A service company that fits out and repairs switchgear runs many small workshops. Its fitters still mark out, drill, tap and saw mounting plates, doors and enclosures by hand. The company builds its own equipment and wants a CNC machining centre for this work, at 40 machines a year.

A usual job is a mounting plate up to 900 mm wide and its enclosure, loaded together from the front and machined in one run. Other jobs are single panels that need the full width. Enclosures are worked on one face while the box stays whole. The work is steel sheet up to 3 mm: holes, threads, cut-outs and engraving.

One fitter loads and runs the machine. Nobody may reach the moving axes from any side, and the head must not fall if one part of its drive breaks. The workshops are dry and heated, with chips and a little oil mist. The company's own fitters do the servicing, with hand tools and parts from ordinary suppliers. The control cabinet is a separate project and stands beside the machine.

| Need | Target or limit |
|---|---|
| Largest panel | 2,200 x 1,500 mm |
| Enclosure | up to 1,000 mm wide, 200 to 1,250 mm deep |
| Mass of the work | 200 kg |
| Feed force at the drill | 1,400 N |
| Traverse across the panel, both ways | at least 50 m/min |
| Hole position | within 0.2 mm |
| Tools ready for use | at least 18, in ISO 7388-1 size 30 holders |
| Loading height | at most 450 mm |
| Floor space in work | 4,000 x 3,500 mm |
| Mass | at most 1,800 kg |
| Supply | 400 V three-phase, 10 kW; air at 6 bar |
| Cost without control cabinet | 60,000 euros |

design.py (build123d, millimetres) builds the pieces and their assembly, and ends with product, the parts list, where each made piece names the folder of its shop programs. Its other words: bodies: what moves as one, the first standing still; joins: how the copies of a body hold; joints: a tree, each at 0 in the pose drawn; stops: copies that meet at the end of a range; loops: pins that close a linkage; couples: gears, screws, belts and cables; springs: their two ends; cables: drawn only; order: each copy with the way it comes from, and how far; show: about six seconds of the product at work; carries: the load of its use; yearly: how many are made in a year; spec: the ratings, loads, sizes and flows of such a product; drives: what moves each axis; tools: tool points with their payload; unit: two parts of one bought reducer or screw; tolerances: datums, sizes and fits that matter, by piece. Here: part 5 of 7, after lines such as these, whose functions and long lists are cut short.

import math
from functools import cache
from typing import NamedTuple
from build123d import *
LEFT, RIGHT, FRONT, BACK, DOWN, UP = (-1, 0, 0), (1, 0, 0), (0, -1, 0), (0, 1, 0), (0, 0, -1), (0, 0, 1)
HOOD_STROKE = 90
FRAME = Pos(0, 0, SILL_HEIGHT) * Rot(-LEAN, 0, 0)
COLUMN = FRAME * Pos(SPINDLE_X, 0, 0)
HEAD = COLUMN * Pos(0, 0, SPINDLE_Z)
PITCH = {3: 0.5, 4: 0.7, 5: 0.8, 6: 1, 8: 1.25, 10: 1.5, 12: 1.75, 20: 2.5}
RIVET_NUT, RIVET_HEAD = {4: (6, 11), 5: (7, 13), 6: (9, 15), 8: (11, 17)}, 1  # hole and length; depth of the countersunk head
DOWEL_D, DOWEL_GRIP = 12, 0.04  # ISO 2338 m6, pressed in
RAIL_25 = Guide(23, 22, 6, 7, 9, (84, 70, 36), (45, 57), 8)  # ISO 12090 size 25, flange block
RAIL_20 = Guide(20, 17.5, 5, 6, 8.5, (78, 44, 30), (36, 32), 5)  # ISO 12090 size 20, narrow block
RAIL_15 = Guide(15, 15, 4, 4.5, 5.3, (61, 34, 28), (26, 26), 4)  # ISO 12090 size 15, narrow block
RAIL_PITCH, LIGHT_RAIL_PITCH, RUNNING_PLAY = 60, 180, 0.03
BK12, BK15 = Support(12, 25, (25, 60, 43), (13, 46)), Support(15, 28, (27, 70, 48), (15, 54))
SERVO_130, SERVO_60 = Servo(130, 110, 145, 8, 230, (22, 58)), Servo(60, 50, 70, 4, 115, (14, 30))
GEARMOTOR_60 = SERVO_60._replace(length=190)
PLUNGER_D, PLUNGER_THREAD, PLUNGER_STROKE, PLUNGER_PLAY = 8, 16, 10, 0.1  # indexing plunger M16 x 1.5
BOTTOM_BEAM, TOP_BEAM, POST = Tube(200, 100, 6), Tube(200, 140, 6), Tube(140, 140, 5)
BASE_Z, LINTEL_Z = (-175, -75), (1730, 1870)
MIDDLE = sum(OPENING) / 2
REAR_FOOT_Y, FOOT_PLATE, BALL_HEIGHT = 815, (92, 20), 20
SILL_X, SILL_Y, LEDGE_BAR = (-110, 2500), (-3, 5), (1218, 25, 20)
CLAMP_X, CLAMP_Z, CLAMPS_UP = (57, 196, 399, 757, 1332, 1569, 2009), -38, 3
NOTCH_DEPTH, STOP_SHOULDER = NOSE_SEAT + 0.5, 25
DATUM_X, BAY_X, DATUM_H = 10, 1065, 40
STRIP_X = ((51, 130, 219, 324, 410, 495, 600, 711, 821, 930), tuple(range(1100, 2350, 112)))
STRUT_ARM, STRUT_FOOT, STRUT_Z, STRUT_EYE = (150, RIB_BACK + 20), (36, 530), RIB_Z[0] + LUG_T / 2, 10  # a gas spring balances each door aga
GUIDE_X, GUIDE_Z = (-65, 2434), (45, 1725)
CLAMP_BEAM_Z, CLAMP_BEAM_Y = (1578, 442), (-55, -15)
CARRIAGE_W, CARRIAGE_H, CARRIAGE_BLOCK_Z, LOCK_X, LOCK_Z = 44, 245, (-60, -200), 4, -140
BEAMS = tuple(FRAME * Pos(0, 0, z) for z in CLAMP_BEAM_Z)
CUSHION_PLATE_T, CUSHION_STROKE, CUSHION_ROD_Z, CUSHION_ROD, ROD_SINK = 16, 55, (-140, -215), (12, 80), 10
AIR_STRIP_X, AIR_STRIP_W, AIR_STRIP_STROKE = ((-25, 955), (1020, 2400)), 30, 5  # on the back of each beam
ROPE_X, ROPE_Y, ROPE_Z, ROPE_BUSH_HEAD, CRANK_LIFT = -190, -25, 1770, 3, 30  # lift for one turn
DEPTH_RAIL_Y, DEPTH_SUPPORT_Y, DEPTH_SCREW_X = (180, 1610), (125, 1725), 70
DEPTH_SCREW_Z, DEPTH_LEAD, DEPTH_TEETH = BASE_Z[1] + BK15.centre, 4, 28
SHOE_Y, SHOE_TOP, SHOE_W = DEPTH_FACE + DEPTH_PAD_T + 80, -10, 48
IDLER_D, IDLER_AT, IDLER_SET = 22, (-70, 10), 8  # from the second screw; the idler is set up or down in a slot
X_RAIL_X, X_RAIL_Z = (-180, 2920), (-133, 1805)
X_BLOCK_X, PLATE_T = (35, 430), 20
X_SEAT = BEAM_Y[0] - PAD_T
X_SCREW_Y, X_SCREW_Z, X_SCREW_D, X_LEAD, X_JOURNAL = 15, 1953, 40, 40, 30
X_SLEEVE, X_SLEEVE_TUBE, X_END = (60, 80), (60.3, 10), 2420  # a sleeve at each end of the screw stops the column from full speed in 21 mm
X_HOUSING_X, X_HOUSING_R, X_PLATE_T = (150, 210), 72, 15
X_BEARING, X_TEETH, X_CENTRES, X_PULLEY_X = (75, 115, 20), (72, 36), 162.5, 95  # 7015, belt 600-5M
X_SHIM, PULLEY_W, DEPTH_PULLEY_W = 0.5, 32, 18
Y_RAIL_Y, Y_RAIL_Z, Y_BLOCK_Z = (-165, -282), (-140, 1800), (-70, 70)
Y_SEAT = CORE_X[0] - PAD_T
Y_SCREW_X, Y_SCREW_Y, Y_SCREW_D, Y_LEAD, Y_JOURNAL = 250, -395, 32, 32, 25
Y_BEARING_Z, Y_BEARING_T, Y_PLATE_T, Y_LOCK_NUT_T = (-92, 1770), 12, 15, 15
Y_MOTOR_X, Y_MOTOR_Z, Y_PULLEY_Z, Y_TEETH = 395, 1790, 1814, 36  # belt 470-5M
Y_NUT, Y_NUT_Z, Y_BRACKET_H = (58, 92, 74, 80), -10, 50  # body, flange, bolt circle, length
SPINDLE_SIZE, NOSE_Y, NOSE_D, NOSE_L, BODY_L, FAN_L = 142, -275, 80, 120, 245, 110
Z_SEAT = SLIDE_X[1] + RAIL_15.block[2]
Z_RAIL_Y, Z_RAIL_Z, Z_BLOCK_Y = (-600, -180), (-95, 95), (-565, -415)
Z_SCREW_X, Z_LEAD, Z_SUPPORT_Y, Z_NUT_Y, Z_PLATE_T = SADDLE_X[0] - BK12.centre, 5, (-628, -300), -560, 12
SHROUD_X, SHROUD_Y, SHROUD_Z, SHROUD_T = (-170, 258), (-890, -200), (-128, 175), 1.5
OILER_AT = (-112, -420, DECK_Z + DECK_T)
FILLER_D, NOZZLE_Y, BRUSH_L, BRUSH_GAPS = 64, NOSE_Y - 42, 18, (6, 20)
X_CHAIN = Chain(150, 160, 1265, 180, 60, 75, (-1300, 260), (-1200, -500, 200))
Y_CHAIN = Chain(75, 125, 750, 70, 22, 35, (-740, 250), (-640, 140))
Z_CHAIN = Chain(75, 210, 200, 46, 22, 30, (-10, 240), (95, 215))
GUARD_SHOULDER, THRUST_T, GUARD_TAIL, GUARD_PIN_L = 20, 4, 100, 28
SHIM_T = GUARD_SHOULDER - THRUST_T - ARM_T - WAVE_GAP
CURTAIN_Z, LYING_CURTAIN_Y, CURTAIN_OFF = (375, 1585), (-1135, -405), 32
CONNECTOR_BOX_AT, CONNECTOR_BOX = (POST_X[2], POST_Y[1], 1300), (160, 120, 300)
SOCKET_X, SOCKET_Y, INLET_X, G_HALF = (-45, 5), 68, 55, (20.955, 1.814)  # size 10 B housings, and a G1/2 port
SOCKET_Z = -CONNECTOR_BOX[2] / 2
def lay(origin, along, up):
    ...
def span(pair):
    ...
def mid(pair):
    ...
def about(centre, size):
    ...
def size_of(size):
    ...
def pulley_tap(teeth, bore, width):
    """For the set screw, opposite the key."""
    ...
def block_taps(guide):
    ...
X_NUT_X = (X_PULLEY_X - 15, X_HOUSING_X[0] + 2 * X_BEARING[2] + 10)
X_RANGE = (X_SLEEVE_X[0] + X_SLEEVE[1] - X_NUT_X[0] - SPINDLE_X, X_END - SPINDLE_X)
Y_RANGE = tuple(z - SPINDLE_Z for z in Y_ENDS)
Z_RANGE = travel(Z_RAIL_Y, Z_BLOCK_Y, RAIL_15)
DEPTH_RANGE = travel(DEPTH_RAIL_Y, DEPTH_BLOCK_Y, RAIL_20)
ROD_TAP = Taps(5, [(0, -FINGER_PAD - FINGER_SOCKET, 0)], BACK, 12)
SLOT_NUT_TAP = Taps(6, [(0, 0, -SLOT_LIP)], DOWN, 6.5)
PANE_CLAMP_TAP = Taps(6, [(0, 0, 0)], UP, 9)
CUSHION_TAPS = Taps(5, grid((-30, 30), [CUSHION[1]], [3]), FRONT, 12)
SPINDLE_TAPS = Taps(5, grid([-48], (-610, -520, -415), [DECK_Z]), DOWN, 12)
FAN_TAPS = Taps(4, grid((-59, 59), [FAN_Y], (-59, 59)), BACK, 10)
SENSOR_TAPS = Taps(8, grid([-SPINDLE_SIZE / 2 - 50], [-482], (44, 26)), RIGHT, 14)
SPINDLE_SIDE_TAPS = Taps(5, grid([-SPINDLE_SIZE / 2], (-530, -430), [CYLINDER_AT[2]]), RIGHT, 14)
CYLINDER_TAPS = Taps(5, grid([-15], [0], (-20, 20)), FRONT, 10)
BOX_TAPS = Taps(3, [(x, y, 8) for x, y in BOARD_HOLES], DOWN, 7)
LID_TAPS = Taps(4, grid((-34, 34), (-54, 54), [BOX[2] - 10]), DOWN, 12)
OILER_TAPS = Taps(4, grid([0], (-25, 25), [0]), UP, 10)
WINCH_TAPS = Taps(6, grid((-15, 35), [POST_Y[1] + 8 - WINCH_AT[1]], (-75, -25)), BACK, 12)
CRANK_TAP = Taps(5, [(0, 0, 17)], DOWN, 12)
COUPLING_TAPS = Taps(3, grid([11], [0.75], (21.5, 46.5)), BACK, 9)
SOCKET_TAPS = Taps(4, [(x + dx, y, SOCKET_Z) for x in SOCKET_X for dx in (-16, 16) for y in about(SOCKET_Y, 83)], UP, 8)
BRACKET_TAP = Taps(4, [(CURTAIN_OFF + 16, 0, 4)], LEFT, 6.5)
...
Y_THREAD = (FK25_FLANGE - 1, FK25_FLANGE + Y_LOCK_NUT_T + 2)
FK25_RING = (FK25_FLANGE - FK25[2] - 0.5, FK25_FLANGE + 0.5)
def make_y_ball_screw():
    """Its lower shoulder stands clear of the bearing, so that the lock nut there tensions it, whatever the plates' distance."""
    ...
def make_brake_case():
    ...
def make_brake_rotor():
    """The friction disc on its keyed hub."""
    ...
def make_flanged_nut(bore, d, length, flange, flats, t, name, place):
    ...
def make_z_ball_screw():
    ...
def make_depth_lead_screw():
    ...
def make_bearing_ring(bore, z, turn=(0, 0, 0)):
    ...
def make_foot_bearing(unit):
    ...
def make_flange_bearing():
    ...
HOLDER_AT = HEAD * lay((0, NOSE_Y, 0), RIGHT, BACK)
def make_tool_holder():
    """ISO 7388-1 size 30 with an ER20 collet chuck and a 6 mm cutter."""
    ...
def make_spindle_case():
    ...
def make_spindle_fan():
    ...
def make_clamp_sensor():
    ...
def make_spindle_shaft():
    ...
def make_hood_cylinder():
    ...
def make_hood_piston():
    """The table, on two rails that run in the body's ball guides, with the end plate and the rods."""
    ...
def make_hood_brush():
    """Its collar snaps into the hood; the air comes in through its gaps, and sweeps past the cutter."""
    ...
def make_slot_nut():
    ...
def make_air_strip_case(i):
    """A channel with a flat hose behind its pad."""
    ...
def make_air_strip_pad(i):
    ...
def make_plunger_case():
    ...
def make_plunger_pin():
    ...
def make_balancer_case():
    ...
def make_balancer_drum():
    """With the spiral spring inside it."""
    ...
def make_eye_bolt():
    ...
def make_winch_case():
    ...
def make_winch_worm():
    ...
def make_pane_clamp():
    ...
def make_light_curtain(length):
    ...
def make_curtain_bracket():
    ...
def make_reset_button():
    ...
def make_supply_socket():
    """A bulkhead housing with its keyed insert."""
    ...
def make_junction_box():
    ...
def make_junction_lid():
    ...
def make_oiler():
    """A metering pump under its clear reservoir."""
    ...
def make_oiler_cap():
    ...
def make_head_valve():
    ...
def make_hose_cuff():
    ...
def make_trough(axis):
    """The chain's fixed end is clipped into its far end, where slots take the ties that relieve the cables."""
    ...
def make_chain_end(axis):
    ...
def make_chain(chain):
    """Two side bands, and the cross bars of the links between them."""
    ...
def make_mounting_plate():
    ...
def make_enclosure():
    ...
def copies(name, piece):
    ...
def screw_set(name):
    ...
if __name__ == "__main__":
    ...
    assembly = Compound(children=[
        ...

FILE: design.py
        SHOE_AT * make_shoe_block(),  # Shoe block-1
        *copies("Beam hook", make_beam_hook()),  # Beam hook
        AIR_STRIPS[0] * make_air_strip_case(0),  # Panel strip case-1
        AIR_STRIPS[0] * make_air_strip_pad(0),  # Panel strip pad-1
        AIR_STRIPS[1] * make_air_strip_case(1),  # Bay strip case-1
        AIR_STRIPS[1] * make_air_strip_pad(1),  # Bay strip pad-1
        *copies("Plunger case", make_plunger_case()),  # Plunger case
        *copies("Plunger pin", make_plunger_pin()),  # Plunger pin
        BALANCER_CASE * make_balancer_case(),  # Balancer case-1
        BALANCER_CASE * make_balancer_drum(),  # Balancer drum-1
        EYE_AT * make_eye_bolt(),  # Eye bolt-1
        *copies("Slot nut", make_slot_nut()),  # Slot nut
        BEAMS[0] * make_panel_beam(),  # Panel beam-1
        BEAMS[0] * make_coupling_plate(),  # Coupling plate-1
        BEAMS[0] * make_beam_stop(),  # Beam stop-1
        BEAMS[1] * make_bay_beam(),  # Bay beam-1
        BEAMS[1] * make_beam_end_plate(),  # Beam end plate-1
        BEAMS[1] * make_beam_shoe(),  # Beam shoe-1
        BEAMS[1] * make_side_stop(),  # Side stop-1
        BEAMS[1] * make_clamp_slide(),  # Clamp slide-1
        WINCH * make_winch_case(),  # Winch case-1
        WINCH * make_winch_worm(),  # Winch worm-1
        WINCH * make_crank_arm(),  # Crank arm-1
        GRIP_AT * make_crank_grip(),  # Crank grip-1
        *copies("Depth rail", make_rail(RAIL_20, span(DEPTH_RAIL_Y), LIGHT_RAIL_PITCH)),  # Depth rail
        *copies("Depth runner block", make_runner_block(RAIL_20)),  # Depth runner block
        *copies("Depth tie", make_depth_tie()),  # Depth tie
        *copies("Depth shoe", make_depth_shoe()),  # Depth shoe
        *copies("Depth upright", make_depth_upright()),  # Depth upright
        *copies("Depth lead screw", make_depth_lead_screw()),  # Depth lead screw

        *copies("Depth nut", make_flanged_nut(20, 26, 50, 50, 50, 10, "Depth nut screw", PLACES["Depth nut"][0])),  # Depth nut
        *copies("Depth pulley", make_pulley(DEPTH_TEETH, BK15.bore, DEPTH_PULLEY_W)),  # Depth pulley
        *copies("Depth bearing unit", make_foot_bearing(BK15)),  # Depth bearing unit
        *copies("Depth bearing ring", make_bearing_ring(BK15.bore, about(0, BK15.size[0] + 1), (0, 90, 0))),  # Depth bearing ring
        PLACES["Depth pulley"][0] * Pos(0, 0, DEPTH_PULLEY_W / 2) * make_belt(DEPTH_WHEELS, 12),  # Depth belt-1
        IDLER * make_idler_stud(),  # Idler stud-1
        IDLER * Pos(0, 0, -8) * make_washer(10.06, IDLER_D, 16),  # Idler roller-1
        *copies("Flange nut", make_flange_nut()),  # Flange nut
        *copies("Depth lock nut", make_lock_nut(BK15.bore, 25, 8)),  # Depth lock nut
        DEPTH_MOTOR * make_depth_motor_plate(),  # Depth motor plate-1
        DEPTH_MOTOR * make_motor_case(GEARMOTOR_60),  # Depth motor case-1
        DEPTH_MOTOR * make_motor_rotor(GEARMOTOR_60),  # Depth motor rotor-1
        DEPTH_BAR * make_depth_bar(),  # Depth bar-1
        DEPTH_BAR * make_depth_pad(),  # Depth pad-1
        *copies("X rail", make_rail(RAIL_25, span(X_RAIL_X), RAIL_PITCH, taped=True)),  # X rail
        *copies("Rail tape", make_rail_tape()),  # Rail tape
        *copies("X runner block", make_runner_block(RAIL_25)),  # X runner block
        *copies("X screw lock nut", make_lock_nut(X_JOURNAL, 45, 10)),  # X screw lock nut
        *copies("X bearing outer ring", make_bearing_outer_ring()),  # X bearing outer ring
        *copies("X bearing inner ring", make_bearing_inner_ring()),  # X bearing inner ring
        FRAME * lay((0, X_SCREW_Y, X_SCREW_Z), BACK, RIGHT) * make_x_ball_screw(),  # X ball screw-1
        *copies("X screw buffer", make_washer(0.97 * X_SCREW_D, *X_SLEEVE)),  # X screw buffer
        FRAME * lay((0, X_SCREW_Y, X_SCREW_Z), BACK, RIGHT) * make_x_buffer_tube(),  # X buffer tube-1
        X_AXIS * Pos(0, 0, X_HOUSING_X[0] + 2 * X_BEARING[2]) * make_washer(X_BEARING[1] - 9, X_BEARING[1] - 0.1, X_SHIM),  # X bearing shim-1
        X_AXIS * make_x_ball_nut(),  # X ball nut-1
        X_AXIS * make_x_nut_housing(),  # X nut housing-1
        X_AXIS * make_x_motor_plate(),  # X motor plate-1
        X_AXIS * make_x_spacer(),  # X spacer-1
        X_AXIS * Pos(0, 0, X_PULLEY_X) * make_pulley(X_TEETH[0], X_BEARING[0], PULLEY_W, set_screw=False),  # X nut pulley-1
        X_AXIS * Pos(0, 0, X_PULLEY_X - 13) * make_lock_nut(X_BEARING[0], 98, 13),  # X pulley lock nut-1
        X_AXIS * Pos(0, 0, X_PULLEY_X + PULLEY_W / 2) * make_belt([wheel(X_TEETH[0]), wheel(X_TEETH[1], X_CENTRES)], 25),  # X belt-1
        X_MOTOR * make_motor_case(SERVO_130),  # X motor case-1
        X_MOTOR * make_motor_rotor(SERVO_130),  # X motor rotor-1
        *copies("X motor pulley", make_pulley(X_TEETH[1], SERVO_130.shaft[0], PULLEY_W)),  # X motor pulley
        X_CHAIN_AT * make_chain(X_CHAIN),  # X energy chain-1
        X_CHAIN_AT * make_trough("X"),  # X chain trough-1
        X_CHAIN_AT * make_chain_end("X"),  # X chain end-1
        COLUMN * make_column_core(),  # Column core-1
        COLUMN * make_upper_carriage_plate(),  # Upper carriage plate-1
        COLUMN * make_lower_carriage_plate(),  # Lower carriage plate-1
        COLUMN * make_chain_arm(),  # Chain arm-1
        COLUMN * make_column_cover(),  # Column cover-1
        COLUMN * make_column_cap(),  # Column cap-1
        COLUMN * make_left_cheek(),  # Left cheek-1
        COLUMN * make_right_cheek(),  # Right cheek-1
        COLUMN * make_hose_channel(),  # Hose channel-1
        *copies("Core cap", make_core_cap()),  # Core cap
        *copies("Trough bracket", make_trough_bracket()),  # Trough bracket
        *copies("Back pad", make_back_pad()),  # Back pad
        *copies("Y rail pad", make_y_rail_pad()),  # Y rail pad
        *copies("Y bearing plate", make_y_bearing_plate()),  # Y bearing plate
        *copies("Cover stay", make_cover_stay()),  # Cover stay
        COLUMN * make_upper_cover_stay(),  # Upper cover stay-1
        *copies("Y rail", make_rail(RAIL_25, span(Y_RAIL_Z), RAIL_PITCH)),  # Y rail
        *copies("Y runner block", make_runner_block(RAIL_25)),  # Y runner block
        *copies("Y bearing unit", make_flange_bearing()),  # Y bearing unit
        *copies("Y bearing ring", make_bearing_ring(Y_JOURNAL, FK25_RING)),  # Y bearing ring
        *copies("Y lock nut", make_lock_nut(Y_JOURNAL, 38, Y_LOCK_NUT_T)),  # Y lock nut
        BRAKE_FLANGE_AT * make_brake_flange(),  # Brake flange-1
        BRAKE_AT * make_brake_case(),  # Brake case-1
        BRAKE_AT * make_brake_rotor(),  # Brake rotor-1
        *copies("Y pulley", make_pulley(Y_TEETH, SERVO_130.shaft[0], PULLEY_W)),  # Y pulley
        COLUMN * Pos(Y_SCREW_X, Y_SCREW_Y, 0) * make_y_ball_screw(),  # Y ball screw-1
        Y_NUT_AT * make_flanged_nut(Y_SCREW_D, Y_NUT[0], Y_NUT[3], Y_NUT[1], 68, 15, "Y nut screw", Y_NUT_AT),  # Y ball nut-1
        Y_NUT_AT * make_y_nut_bracket(),  # Y nut bracket-1
        Y_MOTOR * make_y_motor_plate(),  # Y motor plate-1
        Y_MOTOR * make_motor_case(SERVO_130),  # Y motor case-1
        Y_MOTOR * make_motor_rotor(SERVO_130),  # Y motor rotor-1
        PLACES["Y pulley"][0] * Pos(0, 0, PULLEY_W / 2) * make_belt([wheel(Y_TEETH), wheel(Y_TEETH, Y_MOTOR_X - Y_SCREW_X)], 25),  # Y belt-1
        Y_CHAIN_AT * make_chain(Y_CHAIN),  # Y energy chain-1
        Y_CHAIN_AT * make_trough("Y"),  # Y chain trough-1
        Y_CHAIN_AT * make_chain_end("Y"),  # Y chain end-1
        HEAD * make_saddle(),  # Saddle-1
        HEAD * make_spindle_slide(),  # Spindle slide-1
        HEAD * make_spindle_case(),  # Spindle case-1
        HEAD * make_spindle_shaft(),  # Spindle shaft-1
        HEAD * make_head_deck(),  # Head deck-1
        HEAD * make_hood_yoke(),  # Hood yoke-1
        HEAD * make_suction_duct(),  # Suction duct-1
        HEAD * make_head_cover(),  # Head cover-1
        HEAD * make_head_cover_top(),  # Head cover top-1
        HEAD * make_head_cover_bottom(),  # Head cover bottom-1
        *copies("Z riser", make_z_riser()),  # Z riser
        *copies("Z rail", make_rail(RAIL_15, span(Z_RAIL_Y), RAIL_PITCH)),  # Z rail
        *copies("Z runner block", make_runner_block(RAIL_15)),  # Z runner block
        *copies("Z bearing unit", make_foot_bearing(BK12)),  # Z bearing unit
        *copies("Z bearing ring", make_bearing_ring(BK12.bore, about(0, BK12.size[0] + 1), (0, 90, 0))),  # Z bearing ring
        *copies("Duct cap", make_duct_cap()),  # Duct cap
        Z_AXIS * make_z_ball_screw(),  # Z ball screw-1
        Z_AXIS * Pos(0, 0, Z_SUPPORT_Y[0] - 23) * make_lock_nut(BK12.bore, 22, 10),  # Z lock nut-1
        Z_NUT_AT * make_flanged_nut(16, 28, 42, 48, 40, 10, "Z nut screw", Z_NUT_AT),  # Z ball nut-1
        Z_NUT_AT * make_z_nut_bracket(),  # Z nut bracket-1
        Z_MOTOR * make_z_motor_plate(),  # Z motor plate-1
        Z_MOTOR * make_motor_case(SERVO_60),  # Z motor case-1
        Z_MOTOR * make_motor_rotor(SERVO_60),  # Z motor rotor-1
        Z_CHAIN_AT * make_chain(Z_CHAIN),  # Z energy chain-1
        Z_CHAIN_AT * make_trough("Z"),  # Z chain trough-1
        Z_CHAIN_AT * make_chain_end("Z"),  # Z chain end-1
        HOLDER_AT * make_tool_holder(),  # Working tool-1
        CYLINDER * make_hood_cylinder(),  # Hood cylinder-1
        CYLINDER * make_hood_piston(),  # Hood piston-1
        HOOD_AT * make_suction_hood(),  # Suction hood-1
        HOOD_AT * Pos(0, 0, HOOD_L) * make_hood_brush(),  # Hood brush-1
        SPIGOT_AT * make_duct_spigot(),  # Duct spigot-1
        SPIGOT_AT * make_hose_cuff(),  # Hose cuff-1
        JUNCTION * make_junction_box(),  # Junction box-1
        JUNCTION * make_junction_lid(),  # Junction lid-1
        BOARD_AT * make_distribution_board(),  # Distribution board-1
        HEAD * make_spindle_fan(),  # Spindle fan-1
        *copies("Duct sleeve", make_duct_sleeve()),  # Duct sleeve
        *copies("Clamp sensor", make_clamp_sensor()),  # Clamp sensor
        *copies("Supply socket", make_supply_socket()),  # Supply socket
        *copies("Rope bush", make_rope_bush()),  # Rope bush
        *copies("Trough nut", make_clinch_nut()),  # Trough nut
        *copies("Earth lug", make_earth_lug()),  # Earth lug
        *copies("Oil nozzle", make_oil_nozzle()),  # Oil nozzle
        *copies("Filler plug", make_plug(FILLER_D, SHROUD_T)),  # Filler plug
        HEAD * Pos(*OILER_AT) * make_oiler(),  # Oiler-1
        HEAD * Pos(*OILER_AT) * make_oiler_cap(),  # Oiler cap-1
        HEAD_VALVE * make_head_valve(),  # Head valve-1
        *copies("Guard rear post", make_guard_rear_post()),  # Guard rear post
        *copies("Guard front post", make_guard_front_post()),  # Guard front post
        *copies("Guard top rail", make_guard_top_rail()),  # Guard top rail
        *copies("Guard bottom rail", make_guard_bottom_rail()),  # Guard bottom rail
        *copies("Guard post cap", make_guard_post_cap()),  # Guard post cap
        *copies("Guard hinge cap", make_guard_hinge_cap()),  # Guard hinge cap
        *copies("Guard pane", make_guard_pane()),  # Guard pane
        *copies("Pane clamp", make_pane_clamp()),  # Pane clamp
        *copies("Curtain bracket", make_curtain_bracket()),  # Curtain bracket
        *copies("Grommet", make_grommet()),  # Grommet
        *copies("Upright light curtain", make_light_curtain(span(CURTAIN_Z))),  # Upright light curtain
        *copies("Lying light curtain", make_light_curtain(span(LYING_CURTAIN_Y))),  # Lying light curtain
        *copies("Guard stop pin", make_pin(DOWEL_D, GUARD_PIN_L)),  # Guard stop pin
        *copies("Guard shim", make_washer(12.2, 24, SHIM_T)),  # Guard shim
        *copies("Thrust washer", make_washer(12.2, 24, THRUST_T)),  # Thrust washer
        *copies("Guard wave washer", make_washer(13, 24, 0.5)),  # Guard wave washer
        *copies("Guard shoulder screw", make_shoulder_screw(12, GUARD_SHOULDER, 10, 16)),  # Guard shoulder screw
        RESET_AT * make_reset_button(),  # Reset button-1
        FRAME * Pos(DATUM_X, SILL_Y[0], 0) * make_mounting_plate(),  # Mounting plate-1
        FRAME * Pos(BAY_X, SILL_Y[0], 0) * make_enclosure(),  # Enclosure-1
        *screw_set("X rail screw"),  # X rail screw
        *screw_set("Y rail screw"),  # Y rail screw
        *screw_set("Z rail screw"),  # Z rail screw
        *screw_set("Guide rail screw"),  # Guide rail screw
        *screw_set("Depth rail screw"),  # Depth rail screw
        *screw_set("X block screw"),  # X block screw
        *screw_set("Y block screw"),  # Y block screw
        *screw_set("Z block screw"),  # Z block screw
        *screw_set("Guide block screw"),  # Guide block screw
        *screw_set("Rebate screw"),  # Rebate screw
        *screw_set("Depth block screw"),  # Depth block screw
        *screw_set("Tie screw"),  # Tie screw
        *screw_set("Column screw"),  # Column screw
        *screw_set("X housing screw"),  # X housing screw
        *screw_set("X motor plate screw"),  # X motor plate screw
        *screw_set("Pulley set screw"),  # Pulley set screw
        *screw_set("Servo screw"),  # Servo screw
        *screw_set("Z motor screw"),  # Z motor screw
        *screw_set("Depth motor screw"),  # Depth motor screw
        *screw_set("X support screw"),  # X support screw
        *screw_set("X set screw"),  # X set screw
        *screw_set("Fascia screw"),  # Fascia screw
        *screw_set("Tray screw"),  # Tray screw
        *screw_set("Chain arm screw"),  # Chain arm screw
        *screw_set("Cam screw"),  # Cam screw
        *screw_set("Switch bracket screw"),  # Switch bracket screw
        *screw_set("Y bearing screw"),  # Y bearing screw
        *screw_set("Y nut screw"),  # Y nut screw
        *screw_set("Y bracket screw"),  # Y bracket screw
        *screw_set("Column cover screw"),  # Column cover screw
        *screw_set("Riser screw"),  # Riser screw
        *screw_set("Z bearing screw"),  # Z bearing screw
        *screw_set("Z nut screw"),  # Z nut screw
        *screw_set("Z bracket screw"),  # Z bracket screw
        *screw_set("Z motor plate screw"),  # Z motor plate screw
        *screw_set("Spindle screw"),  # Spindle screw
        *screw_set("Fan screw"),  # Fan screw
        *screw_set("Deck screw"),  # Deck screw
        *screw_set("Cylinder screw"),  # Cylinder screw
        *screw_set("Yoke screw"),  # Yoke screw
        *screw_set("Hood screw"),  # Hood screw
        *screw_set("Duct screw"),  # Duct screw
        *screw_set("Junction box screw"),  # Junction box screw
        *screw_set("Board screw"),  # Board screw
        *screw_set("Lid screw"),  # Lid screw
        *screw_set("Oiler screw"),  # Oiler screw
        *screw_set("Head valve screw"),  # Head valve screw
        *screw_set("Head cover screw"),  # Head cover screw
        *screw_set("Table screw"),  # Table screw
        *screw_set("Depth bearing screw"),  # Depth bearing screw
        *screw_set("Depth nut screw"),  # Depth nut screw
        *screw_set("Upright screw"),  # Upright screw
        *screw_set("Depth plate screw"),  # Depth plate screw
        *screw_set("Depth bar screw"),  # Depth bar screw
        *screw_set("Ledge screw"),  # Ledge screw
        *screw_set("Finger screw"),  # Finger screw
        *screw_set("Datum screw"),  # Datum screw
        *screw_set("Bay stop screw"),  # Bay stop screw
        *screw_set("Rack screw"),  # Rack screw
        *screw_set("Fork screw"),  # Fork screw
        *screw_set("Door plate screw"),  # Door plate screw
        *screw_set("Edge plate screw"),  # Edge plate screw
        *screw_set("Bolt case screw"),  # Bolt case screw
        *screw_set("Left beam screw"),  # Left beam screw
        *screw_set("Right beam screw"),  # Right beam screw
        *screw_set("Beam fitting screw"),  # Beam fitting screw
        *screw_set("Valve screw"),  # Valve screw
        *screw_set("Anchor screw"),  # Anchor screw
        *screw_set("Cushion screw"),  # Cushion screw
        *screw_set("Winch screw"),  # Winch screw
        *screw_set("Crank screw"),  # Crank screw
        *screw_set("Grip screw"),  # Grip screw
        *screw_set("Connector box screw"),  # Connector box screw
        *screw_set("Socket screw"),  # Socket screw
        *screw_set("Pane clamp screw"),  # Pane clamp screw
        *screw_set("Curtain screw"),  # Curtain screw
        *screw_set("Bracket set screw"),  # Bracket set screw
        *screw_set("Coupling screw"),  # Coupling screw
        *screw_set("Reset button screw"),  # Reset button screw
        *screw_set("Earth screw"),  # Earth screw
        *screw_set("X trough screw"),  # X trough screw
        *screw_set("X chain end screw"),  # X chain end screw
        *screw_set("Y trough screw"),  # Y trough screw
        *screw_set("Y chain end screw"),  # Y chain end screw
        *screw_set("Z trough screw"),  # Z trough screw
        *screw_set("Z chain end screw"),  # Z chain end screw
        *screw_set("Brake flange screw"),  # Brake flange screw
        *screw_set("Brake screw"),  # Brake screw
        *screw_set("Striker screw"),  # Striker screw
        *screw_set("Damper screw"),  # Damper screw
        *screw_set("Swing cylinder screw"),  # Swing cylinder screw
        *screw_set("Lock case screw"),  # Lock case screw
        *screw_set("Door switch screw"),  # Door switch screw
        *screw_set("Tag screw"),  # Tag screw
        *screw_set("Guide strip screw"),  # Guide strip screw
        *screw_set("Balancer screw"),  # Balancer screw
        *screw_set("Air strip screw"),  # Air strip screw
        *copies("Column dowel", make_pin(*DOWELS["Column dowel"])),  # Column dowel
        *copies("Housing dowel", make_pin(*DOWELS["Housing dowel"])),  # Housing dowel
        *copies("Spindle dowel", make_pin(*DOWELS["Spindle dowel"])),  # Spindle dowel
        *copies("M4 rivet nut", make_rivet_nut(4)),  # M4 rivet nut
        *copies("M5 rivet nut", make_rivet_nut(5)),  # M5 rivet nut
        *copies("M6 rivet nut", make_rivet_nut(6)),  # M6 rivet nut
        *copies("M8 rivet nut", make_rivet_nut(8)),  # M8 rivet nut
    ])


def copy_of(name, number):
    """A copy's name; the sets of one kind are counted through."""
    kind = KIND_OF.get(name, name)
    sets = KINDS.get(kind, (name,))
    return f"{kind}-{number + sum(len(PLACES[other]) for other in sets[:sets.index(name)])}"


def every(*names):
    """All copies of these pieces or sets; a name with a number stands for that copy."""
    numbers = [(name, [int(number)] if number else range(1, len(PLACES.get(name, [0])) + 1)) for name, _, number in (name.partition("-") for name in names)]
    return [copy_of(name, number) for name, some in numbers for number in some]


def share(i, of, *names):
    """The i-th of so many equal shares of each piece's copies."""
    return [copy for name in names for count in [len(every(name)) // of] for copy in every(name)[i * count:(i + 1) * count]]


def point(place, x=0, y=0, z=0):
    return [round(v, 3) for v in (place * Pos(x, y, z)).position]


def heading(place, way):
    return [round(v, 6) for v in (place * Pos(*way)).position - place.position]


def put(names, way, travel, place=FRAME):
    return {"put": every(*names.split(", ")) if isinstance(names, str) else names, "from": heading(place, way), "travel": travel}


def slid(names, *moves):
    return first(names) | {"path": [heading(FRAME, tuple(Vector(way) * length)) for way, length in moves]}


def each(names, way, travel, place=FRAME):
    return [put(name, way, travel, place) for name in names.split(", ")]


def drive(*names, only=None, inward=False):
    """Steps that bring pieces in along their own axes, as screws go."""
    steps = []
    for name in names:
        ways = {}
        for copy, place in zip(every(name), PLACES[name]):
            if only is None or copy in share(*only, name):
                ways.setdefault(tuple(round(v, 4) + 0 for v in heading(place, DOWN if inward else UP)), []).append(copy)
        steps += [{"put": group, "from": list(way), "travel": size_of(SIZES[name])[2] + 2 if name in SIZES else 30} for way, group in ways.items()]
    return steps


def group(name, way, travel, *steps, place=FRAME):
    return [{"group": name, "steps": list(steps)}, put([f"@{name}"], way, travel, place)]


def first(names):
    return {"put": every(*names.split(", ")) if isinstance(names, str) else names}


def joined(how, host, *names):
    return [[copy, host, how] for copy in every(*names)]


def paired(how, a, *b):
    """Joins each copy of a to the copy of b that it belongs to."""
    return [[copy, every(*b)[i * len(every(*b)) // len(every(a))], how] for i, copy in enumerate(every(a))]


def female(*sets):
    return [{"male": False, "d": t.d, "pitch": PITCH[t.d], "from": list(p), "to": list(Vector(p) + Vector(t.way) * t.depth)} for t in sets for p in t.mouths]


def thread(male, d, pitch, z):
    return {"male": male, "d": d, "pitch": pitch, "from": [0, 0, z[0]], "to": [0, 0, z[1]]}


def rivet_nut(d):
    length = RIVET_NUT[d][1]
    return {"bought": f"countersunk blind rivet nut M{d}", "finish": "zinc steel", "material": STEEL, "threads": [thread(False, d, PITCH[d], (1.4 * d - length, -length))]}


def made(material, finish, names):
    return {name: {"folder": name.lower().replace(" ", "_"), "material": material, "finish": finish} for name in names.split(", ")}


def bought(names, what, finish="steel", material="steel C45", **more):
    return {name: {"bought": what, "finish": finish, "material": material, **more} for name in names.split(", ")}


def joint(name, kind, on, place, at, way, limits=None, **more):
    return {"name": name, "type": kind, "on": on, "moves": name, "at": point(place, *at), "axis": heading(place, way), **({"range": list(limits)} if limits else {}), **more}


def stops(name, *ends):
    return [{"joint": name, "at": at, "between": [a, b]} for at, a, b in ends]


STEEL, SHEET, ALUMINIUM = "mild steel S235", "steel DC01", "aluminium 6061-T6"
GREY, WHITE, RED, BLACK = "#c9cdca paint", "#e4e6e2 paint", "#b5141a paint", "#17181a anodised aluminium"
X_MOTOR_NAME = "AC servo motor 130, 400 V 2 kW, 6.4 N m, 3000 rpm, multi-turn absolute encoder, thermal protector"
Y_MOTOR_NAME = "AC servo motor 130, 400 V 1.5 kW, 6.4 N m, 2250 rpm, multi-turn absolute encoder, holding brake 12 N m, thermal protector"
Z_MOTOR_NAME = "AC servo motor 60, 400 W, 1.27 N m, 3000 rpm, multi-turn absolute encoder, thermal protector"
DEPTH_MOTOR_NAME = "servo gearmotor 60, 200 W, 4 N m at 500 rpm, absolute encoder, thermal protector"
SPINDLE_NAME = "air-cooled motor spindle ISO 30, 400 V 5.5 kW, 4.4 N m, 18000 rpm, with encoder, thermal protector and a spring drawbar as its tool clamp"
X_SCREW_NAME, Y_SCREW_NAME, Z_SCREW_NAME = "ball screw 40 x 40 with driven nut", "ball screw 32 x 32, fixed at both ends", "ball screw 16 x 5"
FOOT_NAME = "swivel levelling foot 75, M20"
BRAKE_NAME, BALANCER_NAME = "spring-applied brake 8 N m, 24 V 25 W, bore 20, with friction flange", "spring balancer 16 to 22 kg, 2 m rope, locks if its spring breaks"
PLUNGER_NAME, LOCK_NAME = "indexing plunger M16 x 1.5, hardened pin 8, with rest position", "quarter-turn lock, square 8, with wire drum and a detent at each end"
HOOD_NAME, SWING_NAME = "guided air cylinder with a slide table on ball guides, 2 x bore 16, stroke 90, 36 N m tilting moment, with position sensors", "flanged air swing clamp cylinder 90 degrees, bore 25, stroke 16, spring return, with position sensors"

PIECES = {
    **made(STEEL, GREY, "Bottom beam, Top beam, Left post, Right post, End post, Cross beam, Table end, Sill plate, Door stop, Winch plate, Side beam, Middle side beam, Leg stub, Toe plate, Ledge, Leg, Foot plate, Left brace, Right brace, End brace, Support pad"),
    **made(STEEL, GREY, "Table beam, Table bearer, Bottom beam cap, Top beam cap, Side beam cap, X rail pad, X end pad, Hinge lug, Guard arm, Outrigger, Outrigger flange, Ledge bar, Depth rail pad, Belt guard, Strut lug"),
    **made(SHEET, GREY, "Infill sheet"),
    **made(STEEL, GREY, "Guard rear post, Guard front post, Guard top rail, Guard bottom rail, Guard post cap, Guard hinge cap, Left door rib, Right door rib, Latch stile, Left hinge stile, Right hinge stile, Left door rail, Right door rail, Door lug"),
    **made(STEEL, WHITE, "Left door plate, Right door plate, Fascia lip"),
    **made(SHEET, WHITE, "Fascia, Fascia end, Chain tray, Cable tray"),
    **made(STEEL, RED, "Column core, Core cap, Back pad, Y rail pad, Y bearing plate, Y motor plate, Cover stay, Upper cover stay, Trough bracket, Y stop block"),
    **made(SHEET, RED, "Column cover, Column cap, Left cheek, Right cheek, Hose channel, Head cover, Head cover top, Head cover bottom"),
    **made(STEEL, "black paint", "Edge plate, Chain arm, Head deck, Suction duct, Duct cap, Duct spigot, Duct sleeve, X buffer tube"),
    **made("spring steel", "steel", "Stop spring"),
    **made(ALUMINIUM, "aluminium", "Upper carriage plate, X nut housing, X motor plate, X spacer, Saddle, Y nut bracket, Z riser, Z motor plate, Z nut bracket, Spindle slide, Rack bar, Depth tie, Depth shoe, Depth upright, Depth motor plate, Y striker, Brake flange"),
    **made(ALUMINIUM, "#3c434d anodised aluminium", "Lower carriage plate"),
    **made(ALUMINIUM, BLACK, "X screw support, Reference cam, Switch bracket, Clamp finger, Datum block, Bay stop, Rack block, Left carriage, Right carriage, Coupling plate, Beam stop, Beam end plate, Beam shoe, Side stop, Clamp slide, Reach block, Crank arm, Hood yoke"),
    **made(ALUMINIUM, BLACK, "Left cushion plate, Right cushion plate, Shoe block"),
    **made(ALUMINIUM, "#b5141a anodised aluminium", "Swing stop"),
    **made("aluminium 5052-H32", "aluminium", "Table sheet, Middle table sheet"),
    **made("aluminium 6063-T6", "aluminium", "Panel beam, Bay beam, Depth bar"),
    **made("aluminium 6063-T6", "#3a3f3d anodised aluminium", "Backing strip"),
    **made("PVC", "#3a3f3d plastic", "Left foot strip, Right foot strip"),
    **made("PVC", "black plastic", "Wide strip"),
    **made("aluminium 6063-T6", BLACK, "Guide strip"),
    **made("acetal (POM)", "white plastic", "Tool fork, Suction hood"),
    **made("acetal (POM)", "#404040 plastic", "Crank grip"),
    **made("rubber NBR", "black rubber", "Depth pad"),
    **made("PC", "clear", "Guard pane"),
    **made("FR4", "green plastic", "Distribution board"),
    **made(STEEL, GREY, "Left latch stile"),
    **made("steel C45", "blackened steel", "Beam hook"),
    **{name: {"bought": size} for name, size in SIZES.items() if name not in KIND_OF},
    **{f"M{d} rivet nut": rivet_nut(d) for d in RIVET_NUT},
    "Foot nut": {"bought": "ISO4035 M20"}, "Switch nut": {"bought": "ISO4035 M12x1"}, "Trough nut": {"bought": "CLINCH M4"}, "Guard wave washer": {"bought": "DIN137 M12"},
    "Hinge pin": {"bought": "ISO2338 12x24"}, "Guard stop pin": {"bought": "ISO2338 12x28"},
    **{name: {"bought": f"ISO2338 {d}x{length}"} for name, (d, length) in DOWELS.items()},
    **bought("Flange nut", "flange nut DIN 6923 M8", "zinc steel", threads=[thread(False, 8, PITCH[8], (0, 8))]),
    **bought("Thrust washer", "thrust washer 12 x 24 x 4, bronze", "bronze", "phosphor bronze"), **bought("Guard shim", "shim ring 12 x 24 x 0.3"),
    **bought("Stop bush", "flanged plain bush ISO 3547, 8 x 10 x 9.5"),
    **bought("Stop shoulder screw", "shoulder screw ISO 7379 8 x 25, M6, with locking patch", threads=[thread(True, 6, 1, (-STOP_SHOULDER, -STOP_SHOULDER - 11))]),
    **bought("Strut pin", "shoulder screw ISO 7379 8 x 10, M6, with locking patch", threads=[thread(True, 6, 1, (-STRUT_EYE, -STRUT_EYE - 11))]),
    **bought("Cushion rod", "shoulder screw ISO 7379 12 x 80, M10, with locking patch", threads=[thread(True, 10, 1.5, (-CUSHION_ROD[1], -CUSHION_ROD[1] - CUSHION_PLATE_T))]),
    **bought("Guard shoulder screw", "shoulder screw ISO 7379 12 x 20, M10, with locking patch", threads=[thread(True, 10, 1.5, (-GUARD_SHOULDER, -GUARD_SHOULDER - 16))]),
    **bought("Foot stem", FOOT_NAME, "zinc steel", threads=[thread(True, 20, 2.5, FOOT_STEM)]), **bought("Foot pad", FOOT_NAME, "zinc steel"),
    **bought("Grommet", "membrane grommet for a 12 mm hole", "black rubber", "rubber EPDM"), **bought("X screw buffer", "elastomer buffer sleeve 40 x 60 x 80, 92 Shore A", "black rubber", "TPU"),
    **bought("Y damper", "profile damper 40 x 38, stroke 16, 82 J", "black rubber", "TPU"),
    **bought("Guide buffer, X buffer, Depth buffer", "buffer pin 20 x 30, steel in a rubber sleeve, with M6 stud", "black rubber", threads=[thread(True, 6, 1, (0, -8))], grams=52),
    **bought("Door buffer", "polyurethane buffer 40 x 80 on a steel plate with M6 stud", "black rubber", threads=[thread(True, 6, 1, (0, -8))], grams=110),
    **bought("Z buffer", "buffer pin 20 x 20, steel in a rubber sleeve, with M6 stud", "black rubber", threads=[thread(True, 6, 1, (0, -8))], grams=35),
    **bought("Rail tape", "self-adhesive cover tape for a size 25 rail", "steel", "stainless spring steel 301"),
    **bought("X rail", "profile rail size 25 x 3100"), **bought("Y rail", "profile rail size 25 x 1940"), **bought("Z rail", "profile rail size 15 x 420"),
    **bought("Guide rail", "profile rail size 20 x 1680", "blackened steel"), **bought("Depth rail", "profile rail size 20 x 1430"),
    **bought("X runner block, Y runner block", "ball runner block size 25, flanged, with wipers", threads=female(block_taps(RAIL_25)), grams=590),
    **bought("Guide runner block, Depth runner block", "ball runner block size 20, with wipers", threads=female(block_taps(RAIL_20)), grams=300),
    **bought("Z runner block", "ball runner block size 15, with wipers", threads=female(block_taps(RAIL_15)), grams=180),
    **bought("X ball screw", X_SCREW_NAME, "#4a4843 steel", threads=[thread(True, X_JOURNAL, 1.5, (x, x + way * 15)) for x, way in zip(X_SCREW_X, (1, -1))]),
    **bought("X ball nut", X_SCREW_NAME, threads=[thread(True, X_BEARING[0], 2, (X_NUT_X[0], X_PULLEY_X + 2))]),
    **bought("X screw lock nut", "slotted lock nut M30 x 1.5", threads=[thread(False, X_JOURNAL, 1.5, (0, 10))]),
    **bought("X pulley lock nut", "slotted lock nut KM15, M75 x 2", threads=[thread(False, X_BEARING[0], 2, (0, 13))]),
    **bought("X bearing outer ring, X bearing inner ring", "angular contact ball bearing 7015, 75 x 115 x 20, sealed", material="bearing steel 100Cr6"),
    **bought("X bearing shim", "laminated shim ring 106 x 115, layers of 0.025", "steel", "stainless steel 304"),
    **bought("X nut pulley", "toothed pulley 72-5M-25, keyed", "aluminium", ALUMINIUM),
    **bought("X motor pulley, Y pulley", "toothed pulley 36-5M-25, keyed", "aluminium", ALUMINIUM, threads=female(pulley_tap(Y_TEETH, SERVO_130.shaft[0], PULLEY_W))),
    **bought("Depth pulley", "toothed pulley 28-5M-12, keyed", "aluminium", ALUMINIUM, threads=female(pulley_tap(DEPTH_TEETH, BK15.bore, DEPTH_PULLEY_W))),
    **bought("X belt", "toothed belt HTD 600-5M-25", "black rubber", "rubber CR"), **bought("Y belt", "toothed belt HTD 470-5M-25", "black rubber", "rubber CR"), **bought("Depth belt", "toothed belt HTD 1745-5M-12", "black rubber", "rubber CR"),
    **bought("Idler stud", "belt idler 22 x 16, ball bearing, on an M8 stud", "zinc steel", threads=[thread(True, 8, PITCH[8], (IDLER_SEAT + 4, IDLER_SEAT + 19))]), **bought("Idler roller", "belt idler 22 x 16, ball bearing, on an M8 stud"),
    **bought("X motor case", X_MOTOR_NAME, "black paint", grams=7200), **bought("X motor rotor", X_MOTOR_NAME, grams=2300),
    **bought("Y motor case", Y_MOTOR_NAME, "black paint", grams=8500), **bought("Y motor rotor", Y_MOTOR_NAME, grams=2300),
    **bought("Z motor case", Z_MOTOR_NAME, "#6b6f74 paint", grams=1000), **bought("Z motor rotor", Z_MOTOR_NAME, grams=300),
    **bought("Depth motor case", DEPTH_MOTOR_NAME, "black paint", grams=1900), **bought("Depth motor rotor", DEPTH_MOTOR_NAME, grams=500),
    **bought("Coupling", "clamping bellows coupling 30 x 38, bores 14 and 12", "aluminium", ALUMINIUM, threads=female(COUPLING_TAPS)),
    **bought("Y ball screw", Y_SCREW_NAME, threads=[thread(True, Y_JOURNAL, 1.5, (z + way * Y_THREAD[0], z + way * Y_THREAD[1])) for z, way in zip(Y_BEARING_Z, (-1, 1))]), **bought("Y ball nut", Y_SCREW_NAME),
    **bought("Y bearing unit, Y bearing ring", "fixed bearing unit FK25, paired angular contact bearings", "blackened steel"),
    **bought("Y lock nut", "slotted lock nut M25 x 1.5", threads=[thread(False, Y_JOURNAL, 1.5, (0, Y_LOCK_NUT_T))]),
    **bought("Brake case", BRAKE_NAME, "black paint", grams=1450), **bought("Brake rotor", BRAKE_NAME, grams=150),
    **bought("Z ball screw", Z_SCREW_NAME, threads=[thread(True, BK12.bore, 1, (Z_SUPPORT_Y[0] - 25, Z_SUPPORT_Y[0] - 12))]), **bought("Z ball nut", Z_SCREW_NAME),
    **bought("Z bearing unit, Z bearing ring", "bearing unit BK12", "blackened steel"),

    **bought("Z lock nut", "slotted lock nut M12 x 1", threads=[thread(False, BK12.bore, 1, (0, 10))]),
    **bought("Depth lock nut", "slotted lock nut M15 x 1", threads=[thread(False, BK15.bore, 1, (0, 8))]),
    **bought("Depth lead screw", "lead screw Tr20 x 4 with flanged nut", threads=[thread(True, BK15.bore, 1, (DEPTH_SUPPORT_Y[0] - 23, DEPTH_SUPPORT_Y[0] - 12))]), **bought("Depth nut", "lead screw Tr20 x 4 with flanged nut", "bronze", "phosphor bronze"),
    **bought("Depth bearing unit, Depth bearing ring", "bearing unit BK15", "blackened steel"),
    **{name: piece for axis, (chain, _) in CHAINS.items() for name, piece in bought(f"{axis} energy chain, {axis} chain trough", f"energy chain {chain.w} x {chain.h}, R{chain.radius}, with guide trough and fixed end", "black plastic", "PA6-GF30").items()},
    **{name: piece for axis, (chain, _) in CHAINS.items() for name, piece in bought(f"{axis} chain end", f"end bracket for energy chain {chain.w} x {chain.h}", "black plastic", "PA6-GF30").items()},
    **bought("Spindle case", SPINDLE_NAME, "#2b2f33 paint", ALUMINIUM, grams=16200, threads=female(SPINDLE_TAPS, SPINDLE_SIDE_TAPS, FAN_TAPS, SENSOR_TAPS)), **bought("Spindle shaft", SPINDLE_NAME, grams=6000),
    **bought("Spindle fan", "axial fan 24 V 12 W in its cowl", "#2b2f33 plastic", "PBT-GF30", grams=750),
    **bought("Clamp sensor", "inductive proximity switch M8, 24 V", "steel", "stainless steel 304", threads=[thread(True, 8, PITCH[8], (0, -12))], grams=15),
    **bought("Tool holder, Working tool", "collet chuck ISO 30 ER20 with pull stud and cutter", "#6d6f70 steel", "case-hardening steel 16MnCr5"),
    **bought("Hood cylinder", HOOD_NAME, "aluminium", ALUMINIUM, grams=700), **bought("Hood piston", HOOD_NAME, grams=650, threads=female(CYLINDER_TAPS)),
    **bought("Hood brush", "snap-in ring brush 92 x 104 x 18, nylon bristles, six air gaps", "black plastic", "PA6", grams=20),
    **bought("Swing cylinder", SWING_NAME, "aluminium", ALUMINIUM), **bought("Swing cylinder piston", SWING_NAME), **bought("Swing cylinder rod", SWING_NAME, threads=female(ROD_TAP)),
    **bought("Slot nut", "slot nut 8, M6", "zinc steel", threads=female(SLOT_NUT_TAP)),
    **bought("Lock screw", "star knob screw M8 x 55", "black plastic", threads=[thread(True, 8, 1.25, (0, 55))]),
    **bought("Lock lever", "adjustable clamping lever M10 x 56 with brass tip", "black paint", threads=[thread(True, 10, 1.5, (0, 56))], grams=140),
    **bought("Hand valve", "3/2 hand slide valve, 6 mm tube", "aluminium", ALUMINIUM),
    **bought("Air cushion", "air cushion clamp 90 x 35, stroke 8, 2 bar", "#3a3a3a rubber", "rubber NBR", threads=female(CUSHION_TAPS)),
    **bought("Rod plunger", "spring plunger M6 x 14 with acetal pin, 15 N", "blackened steel", threads=[thread(True, 6, 1, (1.5, 14))]),
    **bought("Side screw", "tommy screw DIN 6304 M8 x 75", "blackened steel", threads=[thread(True, 8, PITCH[8], (0, 75))]),
    **bought("Slide knob", "star knob screw M6 x 20", "black plastic", threads=[thread(True, 6, 1, (0, -20))], grams=20),
    **{name: piece for beam, x in zip(("Panel", "Bay"), AIR_STRIP_X) for what in [f"air clamping strip 30 x {span(x)}, stroke 5, 2 bar, spring return"]
       for name, piece in (bought(f"{beam} strip case", what, "aluminium", ALUMINIUM) | bought(f"{beam} strip pad", what, "#3a3a3a plastic", "PVC")).items()},
    **bought("Plunger case", PLUNGER_NAME, "blackened steel", threads=[thread(True, PLUNGER_THREAD, 1.5, (0, -10))]), **bought("Plunger pin", PLUNGER_NAME, "blackened steel"),
    **bought("Balancer case", BALANCER_NAME, "black paint", ALUMINIUM, grams=3500), **bought("Balancer drum", BALANCER_NAME, grams=6000),
    **bought("Eye bolt", "eye bolt M6", "zinc steel", threads=[thread(True, 6, 1, (0, -11))]),
    **bought("Quick clamp", "toggle clamp with hammer foot for a 7 mm T-slot, 0.4 kN", "blackened steel", grams=380),
    **bought("Door bolt case, Door bolt", "spring barrel bolt 10 mm for a pull wire", "zinc steel"), **bought("Door lock case, Door lock drum", LOCK_NAME, "zinc steel"),
    **bought("Door switch", "coded non-contact safety switch 24 V, two channels", "#c9cdca plastic", "PBT-GF30", grams=50),
    **bought("Door switch tag", "coded passive actuator for the door's safety switch, assured on at 8 mm and off at 18 mm", "#c9cdca plastic", "PBT-GF30"),
    **{name: piece for side, newtons in (("Left", 280), ("Right", 450)) for what in [f"gas spring 22/8, stroke 188, {newtons} N, damped both ways"]
       for name, piece in (bought(f"{side} strut tube", what, "black paint", grams=300) | bought(f"{side} strut rod", what, "chrome")).items()},
    **bought("Winch case", "self-locking worm rope winch, 50 kg", "black paint", ALUMINIUM, threads=female(WINCH_TAPS)), **bought("Winch worm", "self-locking worm rope winch, 50 kg", threads=female(CRANK_TAP)),
    **bought("Pane clamp", "glass clamp 44 x 58 for 5 mm", "#77797a steel", "zinc", threads=female(PANE_CLAMP_TAP), grams=190),
    **bought("Upright light curtain", "safety light curtain type 4, 1200 mm, 24 V", "#d9b21c paint", ALUMINIUM, grams=1500), **bought("Lying light curtain", "safety light curtain type 4, 720 mm, 24 V, with two zones", "#d9c47a paint", ALUMINIUM, grams=950),
    **bought("Curtain bracket", "light curtain swivel bracket", "black plastic", "PA6-GF30", threads=female(BRACKET_TAP)),
    **bought("Reset button", "reset button box 24 V", "black plastic", "PA6-GF30", grams=60),
    **bought("Limit switch", "inductive limit switch M12 x 1, 24 V", "black plastic", "brass C360", threads=[thread(True, 12, 1, (0, 50))], grams=30),
    **bought("Switch flag", "round spacer bolt 12 x 100, M8", "zinc steel", threads=[thread(True, 8, PITCH[8], (0, -12))]), **bought("Earth lug", "earth ring terminal M5, 6 mm2", "tin", "copper C110"),
    **bought("Connector box", "connector box 160 x 300 x 120 with air inlet G1/2, pressure regulators and valve terminal", GREY, grams=6000,
             threads=[{"male": False, "d": G_HALF[0], "pitch": G_HALF[1], "from": [INLET_X, SOCKET_Y, SOCKET_Z - 30], "to": [INLET_X, SOCKET_Y, SOCKET_Z - 15]},
                      {"male": False, "d": 22, "pitch": 1.5, "from": [-30, CONNECTOR_BOX[1], 80], "to": [-30, CONNECTOR_BOX[1] - 2, 80]}, *female(SOCKET_TAPS)]),
    **bought("Supply socket", "heavy-duty modular socket, size 10 B, 400 V 16 A and signal inserts, with earth", "#9a9fa2 paint", ALUMINIUM, grams=220),
    **bought("Rope bush", "Bowden sheath stop M10 x 1", "brass", "brass C360", threads=[thread(True, 10, 1, (0, TOP_BEAM.wall))]),
    **bought("Emergency stop button", "emergency stop button 22 mm, two channels", "red plastic", "PA6-GF30", grams=70, threads=[thread(True, 22, 1.5, (0, -12))]),
    **bought("Junction box", "junction box 120 x 80 x 55 with membrane entries", "#c8d0d6 plastic", "ABS", threads=female(BOX_TAPS, LID_TAPS)), **bought("Junction lid", "lid for junction box 120 x 80", "#c8d0d6 plastic", "ABS"),
    **bought("Oiler", "minimum-quantity lubricator 0.2 l, air driven", "#e8e0b8 plastic", "PC", threads=female(OILER_TAPS), grams=450), **bought("Oiler cap", "filler cap 24", "red plastic", "PP"),
    **bought("Oil nozzle", "spray nozzle M5 with 4 mm push-in elbow", "brass", "brass C360", threads=[thread(True, 5, PITCH[5], (0, -12))]), **bought("Filler plug", "blanking grommet for a 64 mm hole", "#b5141a rubber", "rubber EPDM"),
    **bought("Head valve", "valve block, three solenoid valves 24 V 1 W", "#aeb4b8 paint", ALUMINIUM, grams=260),
    **bought("Hose cuff", "hose cuff 50", "black rubber", "rubber NBR"),
    **bought("Mounting plate", "mounting plate 549 x 740 x 3", "#565c63 steel", "galvanised steel DX51D", prop=True),
    **bought("Enclosure", "sheet steel enclosure 790 x 600 x 290", "#b9bcb8 paint", SHEET, prop=True),
}
PIECES["Foot plate"]["threads"] = [thread(False, 20, 2.5, (0, FOOT_PLATE[1]))]
PIECES["Guide strip screw"]["finish"] = "blackened steel"

DOOR_STILES = (every("Left hinge stile", "Left latch stile"), every("Latch stile", "Right hinge stile"))
DOOR_STRIPS = (every("Backing strip")[:len(STRIP_X[0])] + every("Wide strip", "Left foot strip"), every("Backing strip")[len(STRIP_X[0]):] + every("Right foot strip"))
SIDES, CLAMPS = ("Left", "Right"), range(1, len(CLAMP_X) + 1)
BOLTS = [(f"{side.lower()} {end} bolt", f"{side.lower()} door") for side in SIDES for end in ("lower", "upper")]
PLUNGERS = [("left guard index", "left guard"), ("right guard index", "right guard"), ("upper coupling pin", "panel beam"), ("lower coupling pin", "panel beam")]
GUARD_PIECES = ("Guard rear post", "Guard front post", "Guard top rail", "Guard bottom rail", "Guard post cap", "Guard hinge cap", "Guard pane", "Pane clamp", "Pane clamp screw", "Curtain bracket", "Curtain screw", "Curtain rivet nut", "Bracket set screw", "Grommet", "Upright light curtain", "Lying light curtain", "Guard shoulder screw")
BODIES = {
    "frame": ["Bottom beam-1"],
    "X": every("Column core", "Core cap", "Back pad", "Y rail pad", "Y bearing plate", "Y motor plate", "Cover stay", "Upper cover stay", "Trough bracket", "Upper carriage plate", "Lower carriage plate", "X runner block", "X block screw", "Column screw", "Column dowel",
               "Housing dowel", "X bearing shim", "X motor nut", "Y motor nut", "Y stop block", "Y damper", "Damper screw", "Brake flange", "Brake flange screw", "Brake case", "Brake screw",
               "X nut housing", "X housing screw", "X bearing outer ring", "X motor plate", "X motor plate screw", "X motor case", "X motor screw", "X belt", "Chain arm", "Chain arm screw", "X chain end", "X chain end screw",
               "Y rail", "Y rail screw", "Y bearing unit", "Y bearing screw", "Y motor case", "Y motor screw", "Y belt", "Y chain trough", "Y trough screw",
               "Column cover", "Column cap", "Left cheek", "Right cheek", "Hose channel", "Column cover screw", "Switch flag", "Earth lug-2", "Earth screw-2"),
    "X nut": every("X ball nut", "X bearing inner ring", "X spacer", "X nut pulley", "X pulley lock nut"),
    "X rotor": every("X motor rotor", "X motor pulley", "X pulley set screw"),
    "Y screw": every("Y ball screw", "Y bearing ring", "Y lock nut", "Brake rotor", "Y pulley-1", "Y pulley set screw-1"),
    "Y rotor": every("Y motor rotor", "Y pulley-2", "Y pulley set screw-2"),
    "Y": every("Saddle", "Y striker", "Striker screw", "Y runner block", "Y block screw", "Y ball nut", "Y nut bracket", "Y nut screw", "Y bracket screw", "Y chain end", "Y chain end screw", "Z riser", "Z buffer", "Riser screw", "Z rail", "Z rail screw", "Z bearing unit", "Z bearing screw",
               "Z motor plate", "Z motor plate screw", "Z motor case", "Z motor screw", "Z chain trough", "Z trough screw", "Head cover", "Head cover top", "Head cover bottom", "Top cover screw", "Bottom cover screw", "Filler plug"),
    "Z screw": every("Z ball screw", "Z bearing ring", "Z lock nut", "Z motor rotor") + share(0, 2, "Coupling", "Coupling screw"),
    "Z": every("Spindle slide", "Z runner block", "Z block screw", "Z ball nut", "Z nut bracket", "Z nut screw", "Z bracket screw", "Spindle case", "Spindle screw", "Spindle dowel", "Spindle fan", "Fan screw", "Clamp sensor", "Head deck", "Deck screw", "Z chain end", "Z chain end screw", "Hood cylinder", "Cylinder screw",
               "Junction box", "Junction lid", "Junction box screw", "Lid screw", "Distribution board", "Board screw", "Oiler", "Oiler cap", "Oiler screw", "Head valve", "Head valve screw"),
    **{f"{axis} chain": every(f"{axis} energy chain") for axis in CHAINS},
    "spindle": every("Spindle shaft", "Working tool"),
    "hood": every("Hood piston", "Hood yoke", "Yoke screw", "Suction hood", "Hood brush", "Hood screw", "Suction duct", "Duct cap", "Duct spigot", "Duct sleeve", "Duct screw", "Hose cuff", "Oil nozzle"),
    "depth": every("Depth runner block", "Depth tie", "Tie screw", "Depth shoe", "Depth block screw", "Depth upright", "Upright screw", "Depth nut", "Depth nut screw", "Depth bar", "Depth pad", "Depth bar nut", "Depth bar screw"),
    "depth screw 1": share(0, 2, "Depth lead screw", "Depth bearing ring", "Depth lock nut", "Depth pulley", "Depth pulley set screw") + share(1, 2, "Coupling", "Coupling screw") + every("Depth motor rotor"),
    "depth screw 2": share(1, 2, "Depth lead screw", "Depth bearing ring", "Depth lock nut", "Depth pulley", "Depth pulley set screw"),
    "depth idler": every("Idler roller"),
    **{f"clamp {i}": [f"Swing cylinder piston-{i}"] for i in CLAMPS},
    **{f"swing {i}": share(i - 1, len(CLAMPS), "Swing cylinder rod", "Clamp finger", "Finger screw") for i in CLAMPS},
    **{f"stop {i + 1}": share(i, 2, "Swing stop", "Stop shoulder screw", "Stop bush") for i in (0, 1)},
    **{f"{side.lower()} door": DOOR_STILES[i] + DOOR_STRIPS[i] + every(f"{side} door rail", f"{side} door rib", f"{side} door plate", f"Strut lug-{2 * i + 2}", f"Strut pin-{2 * i + 2}", f"{side} rail screw", f"{side} rail rivet nut")
       + share(i, 2, "Stile screw", "Stile rivet nut", "Door lug", "Door bolt case", "Bolt case screw", "Bolt case rivet nut", "Door lock case", "Lock case screw", "Door switch tag", "Tag screw", "Tag rivet nut")
       + (every("Rib screw", "Rib rivet nut", "Guide strip", "Guide strip screw"), every("Edge plate", "Edge plate screw", "Edge plate rivet nut"))[i] for i, side in enumerate(SIDES)},
    **{name: [f"Door bolt-{i}"] for i, (name, _) in enumerate(BOLTS, 1)},
    **{f"{side.lower()} lock": [f"Door lock drum-{i}"] for i, side in enumerate(SIDES, 1)},
    **{f"{side.lower()} strut {part}": every(f"{side} strut {part}") for side in SIDES for part in ("tube", "rod")},
    **{name: [f"Plunger pin-{i}"] for i, (name, _) in enumerate(PLUNGERS, 1)},
    **{f"{side.lower()} guard": share(i, 2, *GUARD_PIECES) + [f"Plunger case-{i + 1}"] + every("Reset button", "Reset button screw", "Reset button rivet nut") * (1 - i) for i, side in enumerate(SIDES)},
    "panel beam": share(0, 2, "Guide runner block", "Air strip screw", "Air strip nut", "Beam hook", "Hook screw", "Hook nut") + every("Panel strip case", "Plunger case-3", "Plunger case-4", "Lock screw", "Left carriage", "Left block screw", "Rebate screw", "Panel beam", "Left beam screw", "Coupling plate", "Beam stop", "Panel beam screw", "Panel beam nut", "Anchor screw", "Anchor nut", "Hand valve-1", "Valve screw-1", "Valve nut-1"),
    "bay beam": share(1, 2, "Guide runner block", "Air strip screw", "Air strip nut", "Beam hook", "Hook screw", "Hook nut") + every("Bay strip case", "Lock lever", "Right carriage", "Eye bolt", "Right block screw", "Bay beam", "Right beam screw", "Beam end plate", "Beam shoe", "Shoe block",
                                                                                              "Side stop", "Clamp slide", "Slide knob", "Knob nut", "Reach block", "Reach screw", "Rod plunger", "Bay beam screw", "Bay beam nut")
    + [copy for name in ("Hand valve", "Valve screw", "Valve nut") for copy in every(name)[1:]],
    "crank": every("Winch worm", "Crank arm", "Crank screw", "Crank grip", "Grip screw"),
    "panel strip": every("Panel strip pad"), "bay strip": every("Bay strip pad"), "balancer": every("Balancer drum"),
    **{f"{side.lower()} cushion": share(i, 2, "Air cushion", "Cushion screw", "Cushion rod") + every(f"{side} cushion plate", *["Side screw"] * i) for i, side in enumerate(SIDES)},
    "quick clamp 1": ["Quick clamp-1"], "quick clamp 2": ["Quick clamp-2"], "panel": ["Mounting plate-1"], "enclosure": ["Enclosure-1"],
}

PANEL_BEAM_RANGE = (DATUM_H + CARRIAGE_H - CLAMP_BEAM_Z[0], LINTEL_Z[0] - ROPE_BUSH_HEAD - CLAMP_BEAM_Z[0])
BAY_BEAM_RANGE = (GUIDE_Z[0] - CARRIAGE_BLOCK_Z[1] + RAIL_20.block[0] / 2 - CLAMP_BEAM_Z[1], LINTEL_Z[0] - CLAMP_BEAM_Z[1])
CRANK_RANGE = [360 * end / CRANK_LIFT for end in PANEL_BEAM_RANGE]
ORIGIN = (0, 0, 0)
STRUT_STROKE = (STRUTS[0][1].position - STRUTS[0][0].position).length - (STRUTS[1][1].position - STRUTS[1][0].position).length
JOINTS = [
    joint("X", "slide", "frame", COLUMN, (mid(X_BLOCK_X), X_SEAT, X_RAIL_Z[1]), RIGHT, X_RANGE),
    joint("X nut", "hinge", "X", X_AXIS, (0, 0, mid(X_HOUSING_X)), UP),
    joint("X rotor", "hinge", "X", X_MOTOR, ORIGIN, DOWN),
    joint("Y", "slide", "X", HEAD, (Y_SEAT, mid(Y_RAIL_Y), 0), UP, Y_RANGE),

    joint("Y screw", "hinge", "X", PLACES["Y bearing unit"][1], ORIGIN, UP),
    joint("Y rotor", "hinge", "X", Y_MOTOR, ORIGIN, UP),
    joint("Z", "slide", "Y", HEAD, (Z_SEAT, mid(Z_BLOCK_Y), 0), BACK, Z_RANGE),
    joint("Z screw", "hinge", "Y", Z_AXIS, (0, 0, Z_SUPPORT_Y[0]), UP),
    *[joint(f"{axis} chain", "slide", on, place, (0, -chain.radius, 0), RIGHT, [end / 2 for end in ends]) for (axis, (chain, place)), on, ends in zip(CHAINS.items(), ("frame", "X", "Y"), (X_RANGE, Y_RANGE, Z_RANGE))],
    joint("spindle", "hinge", "Z", HEAD, (0, NOSE_Y - 40, 0), BACK),
    joint("hood", "slide", "Z", CYLINDER, (-15, -60, 0), BACK, (0, HOOD_STROKE)),
    joint("depth", "slide", "frame", FRAME, (MIDDLE, SHOE_Y, BASE_Z[1]), BACK, DEPTH_RANGE),
    *[joint(f"depth screw {i + 1}", "hinge", "frame", p, (0, 0, DEPTH_SUPPORT_Y[1]), UP) for i, p in enumerate(PLACES["Depth lead screw"])],
    joint("depth idler", "hinge", "frame", IDLER, ORIGIN, UP),
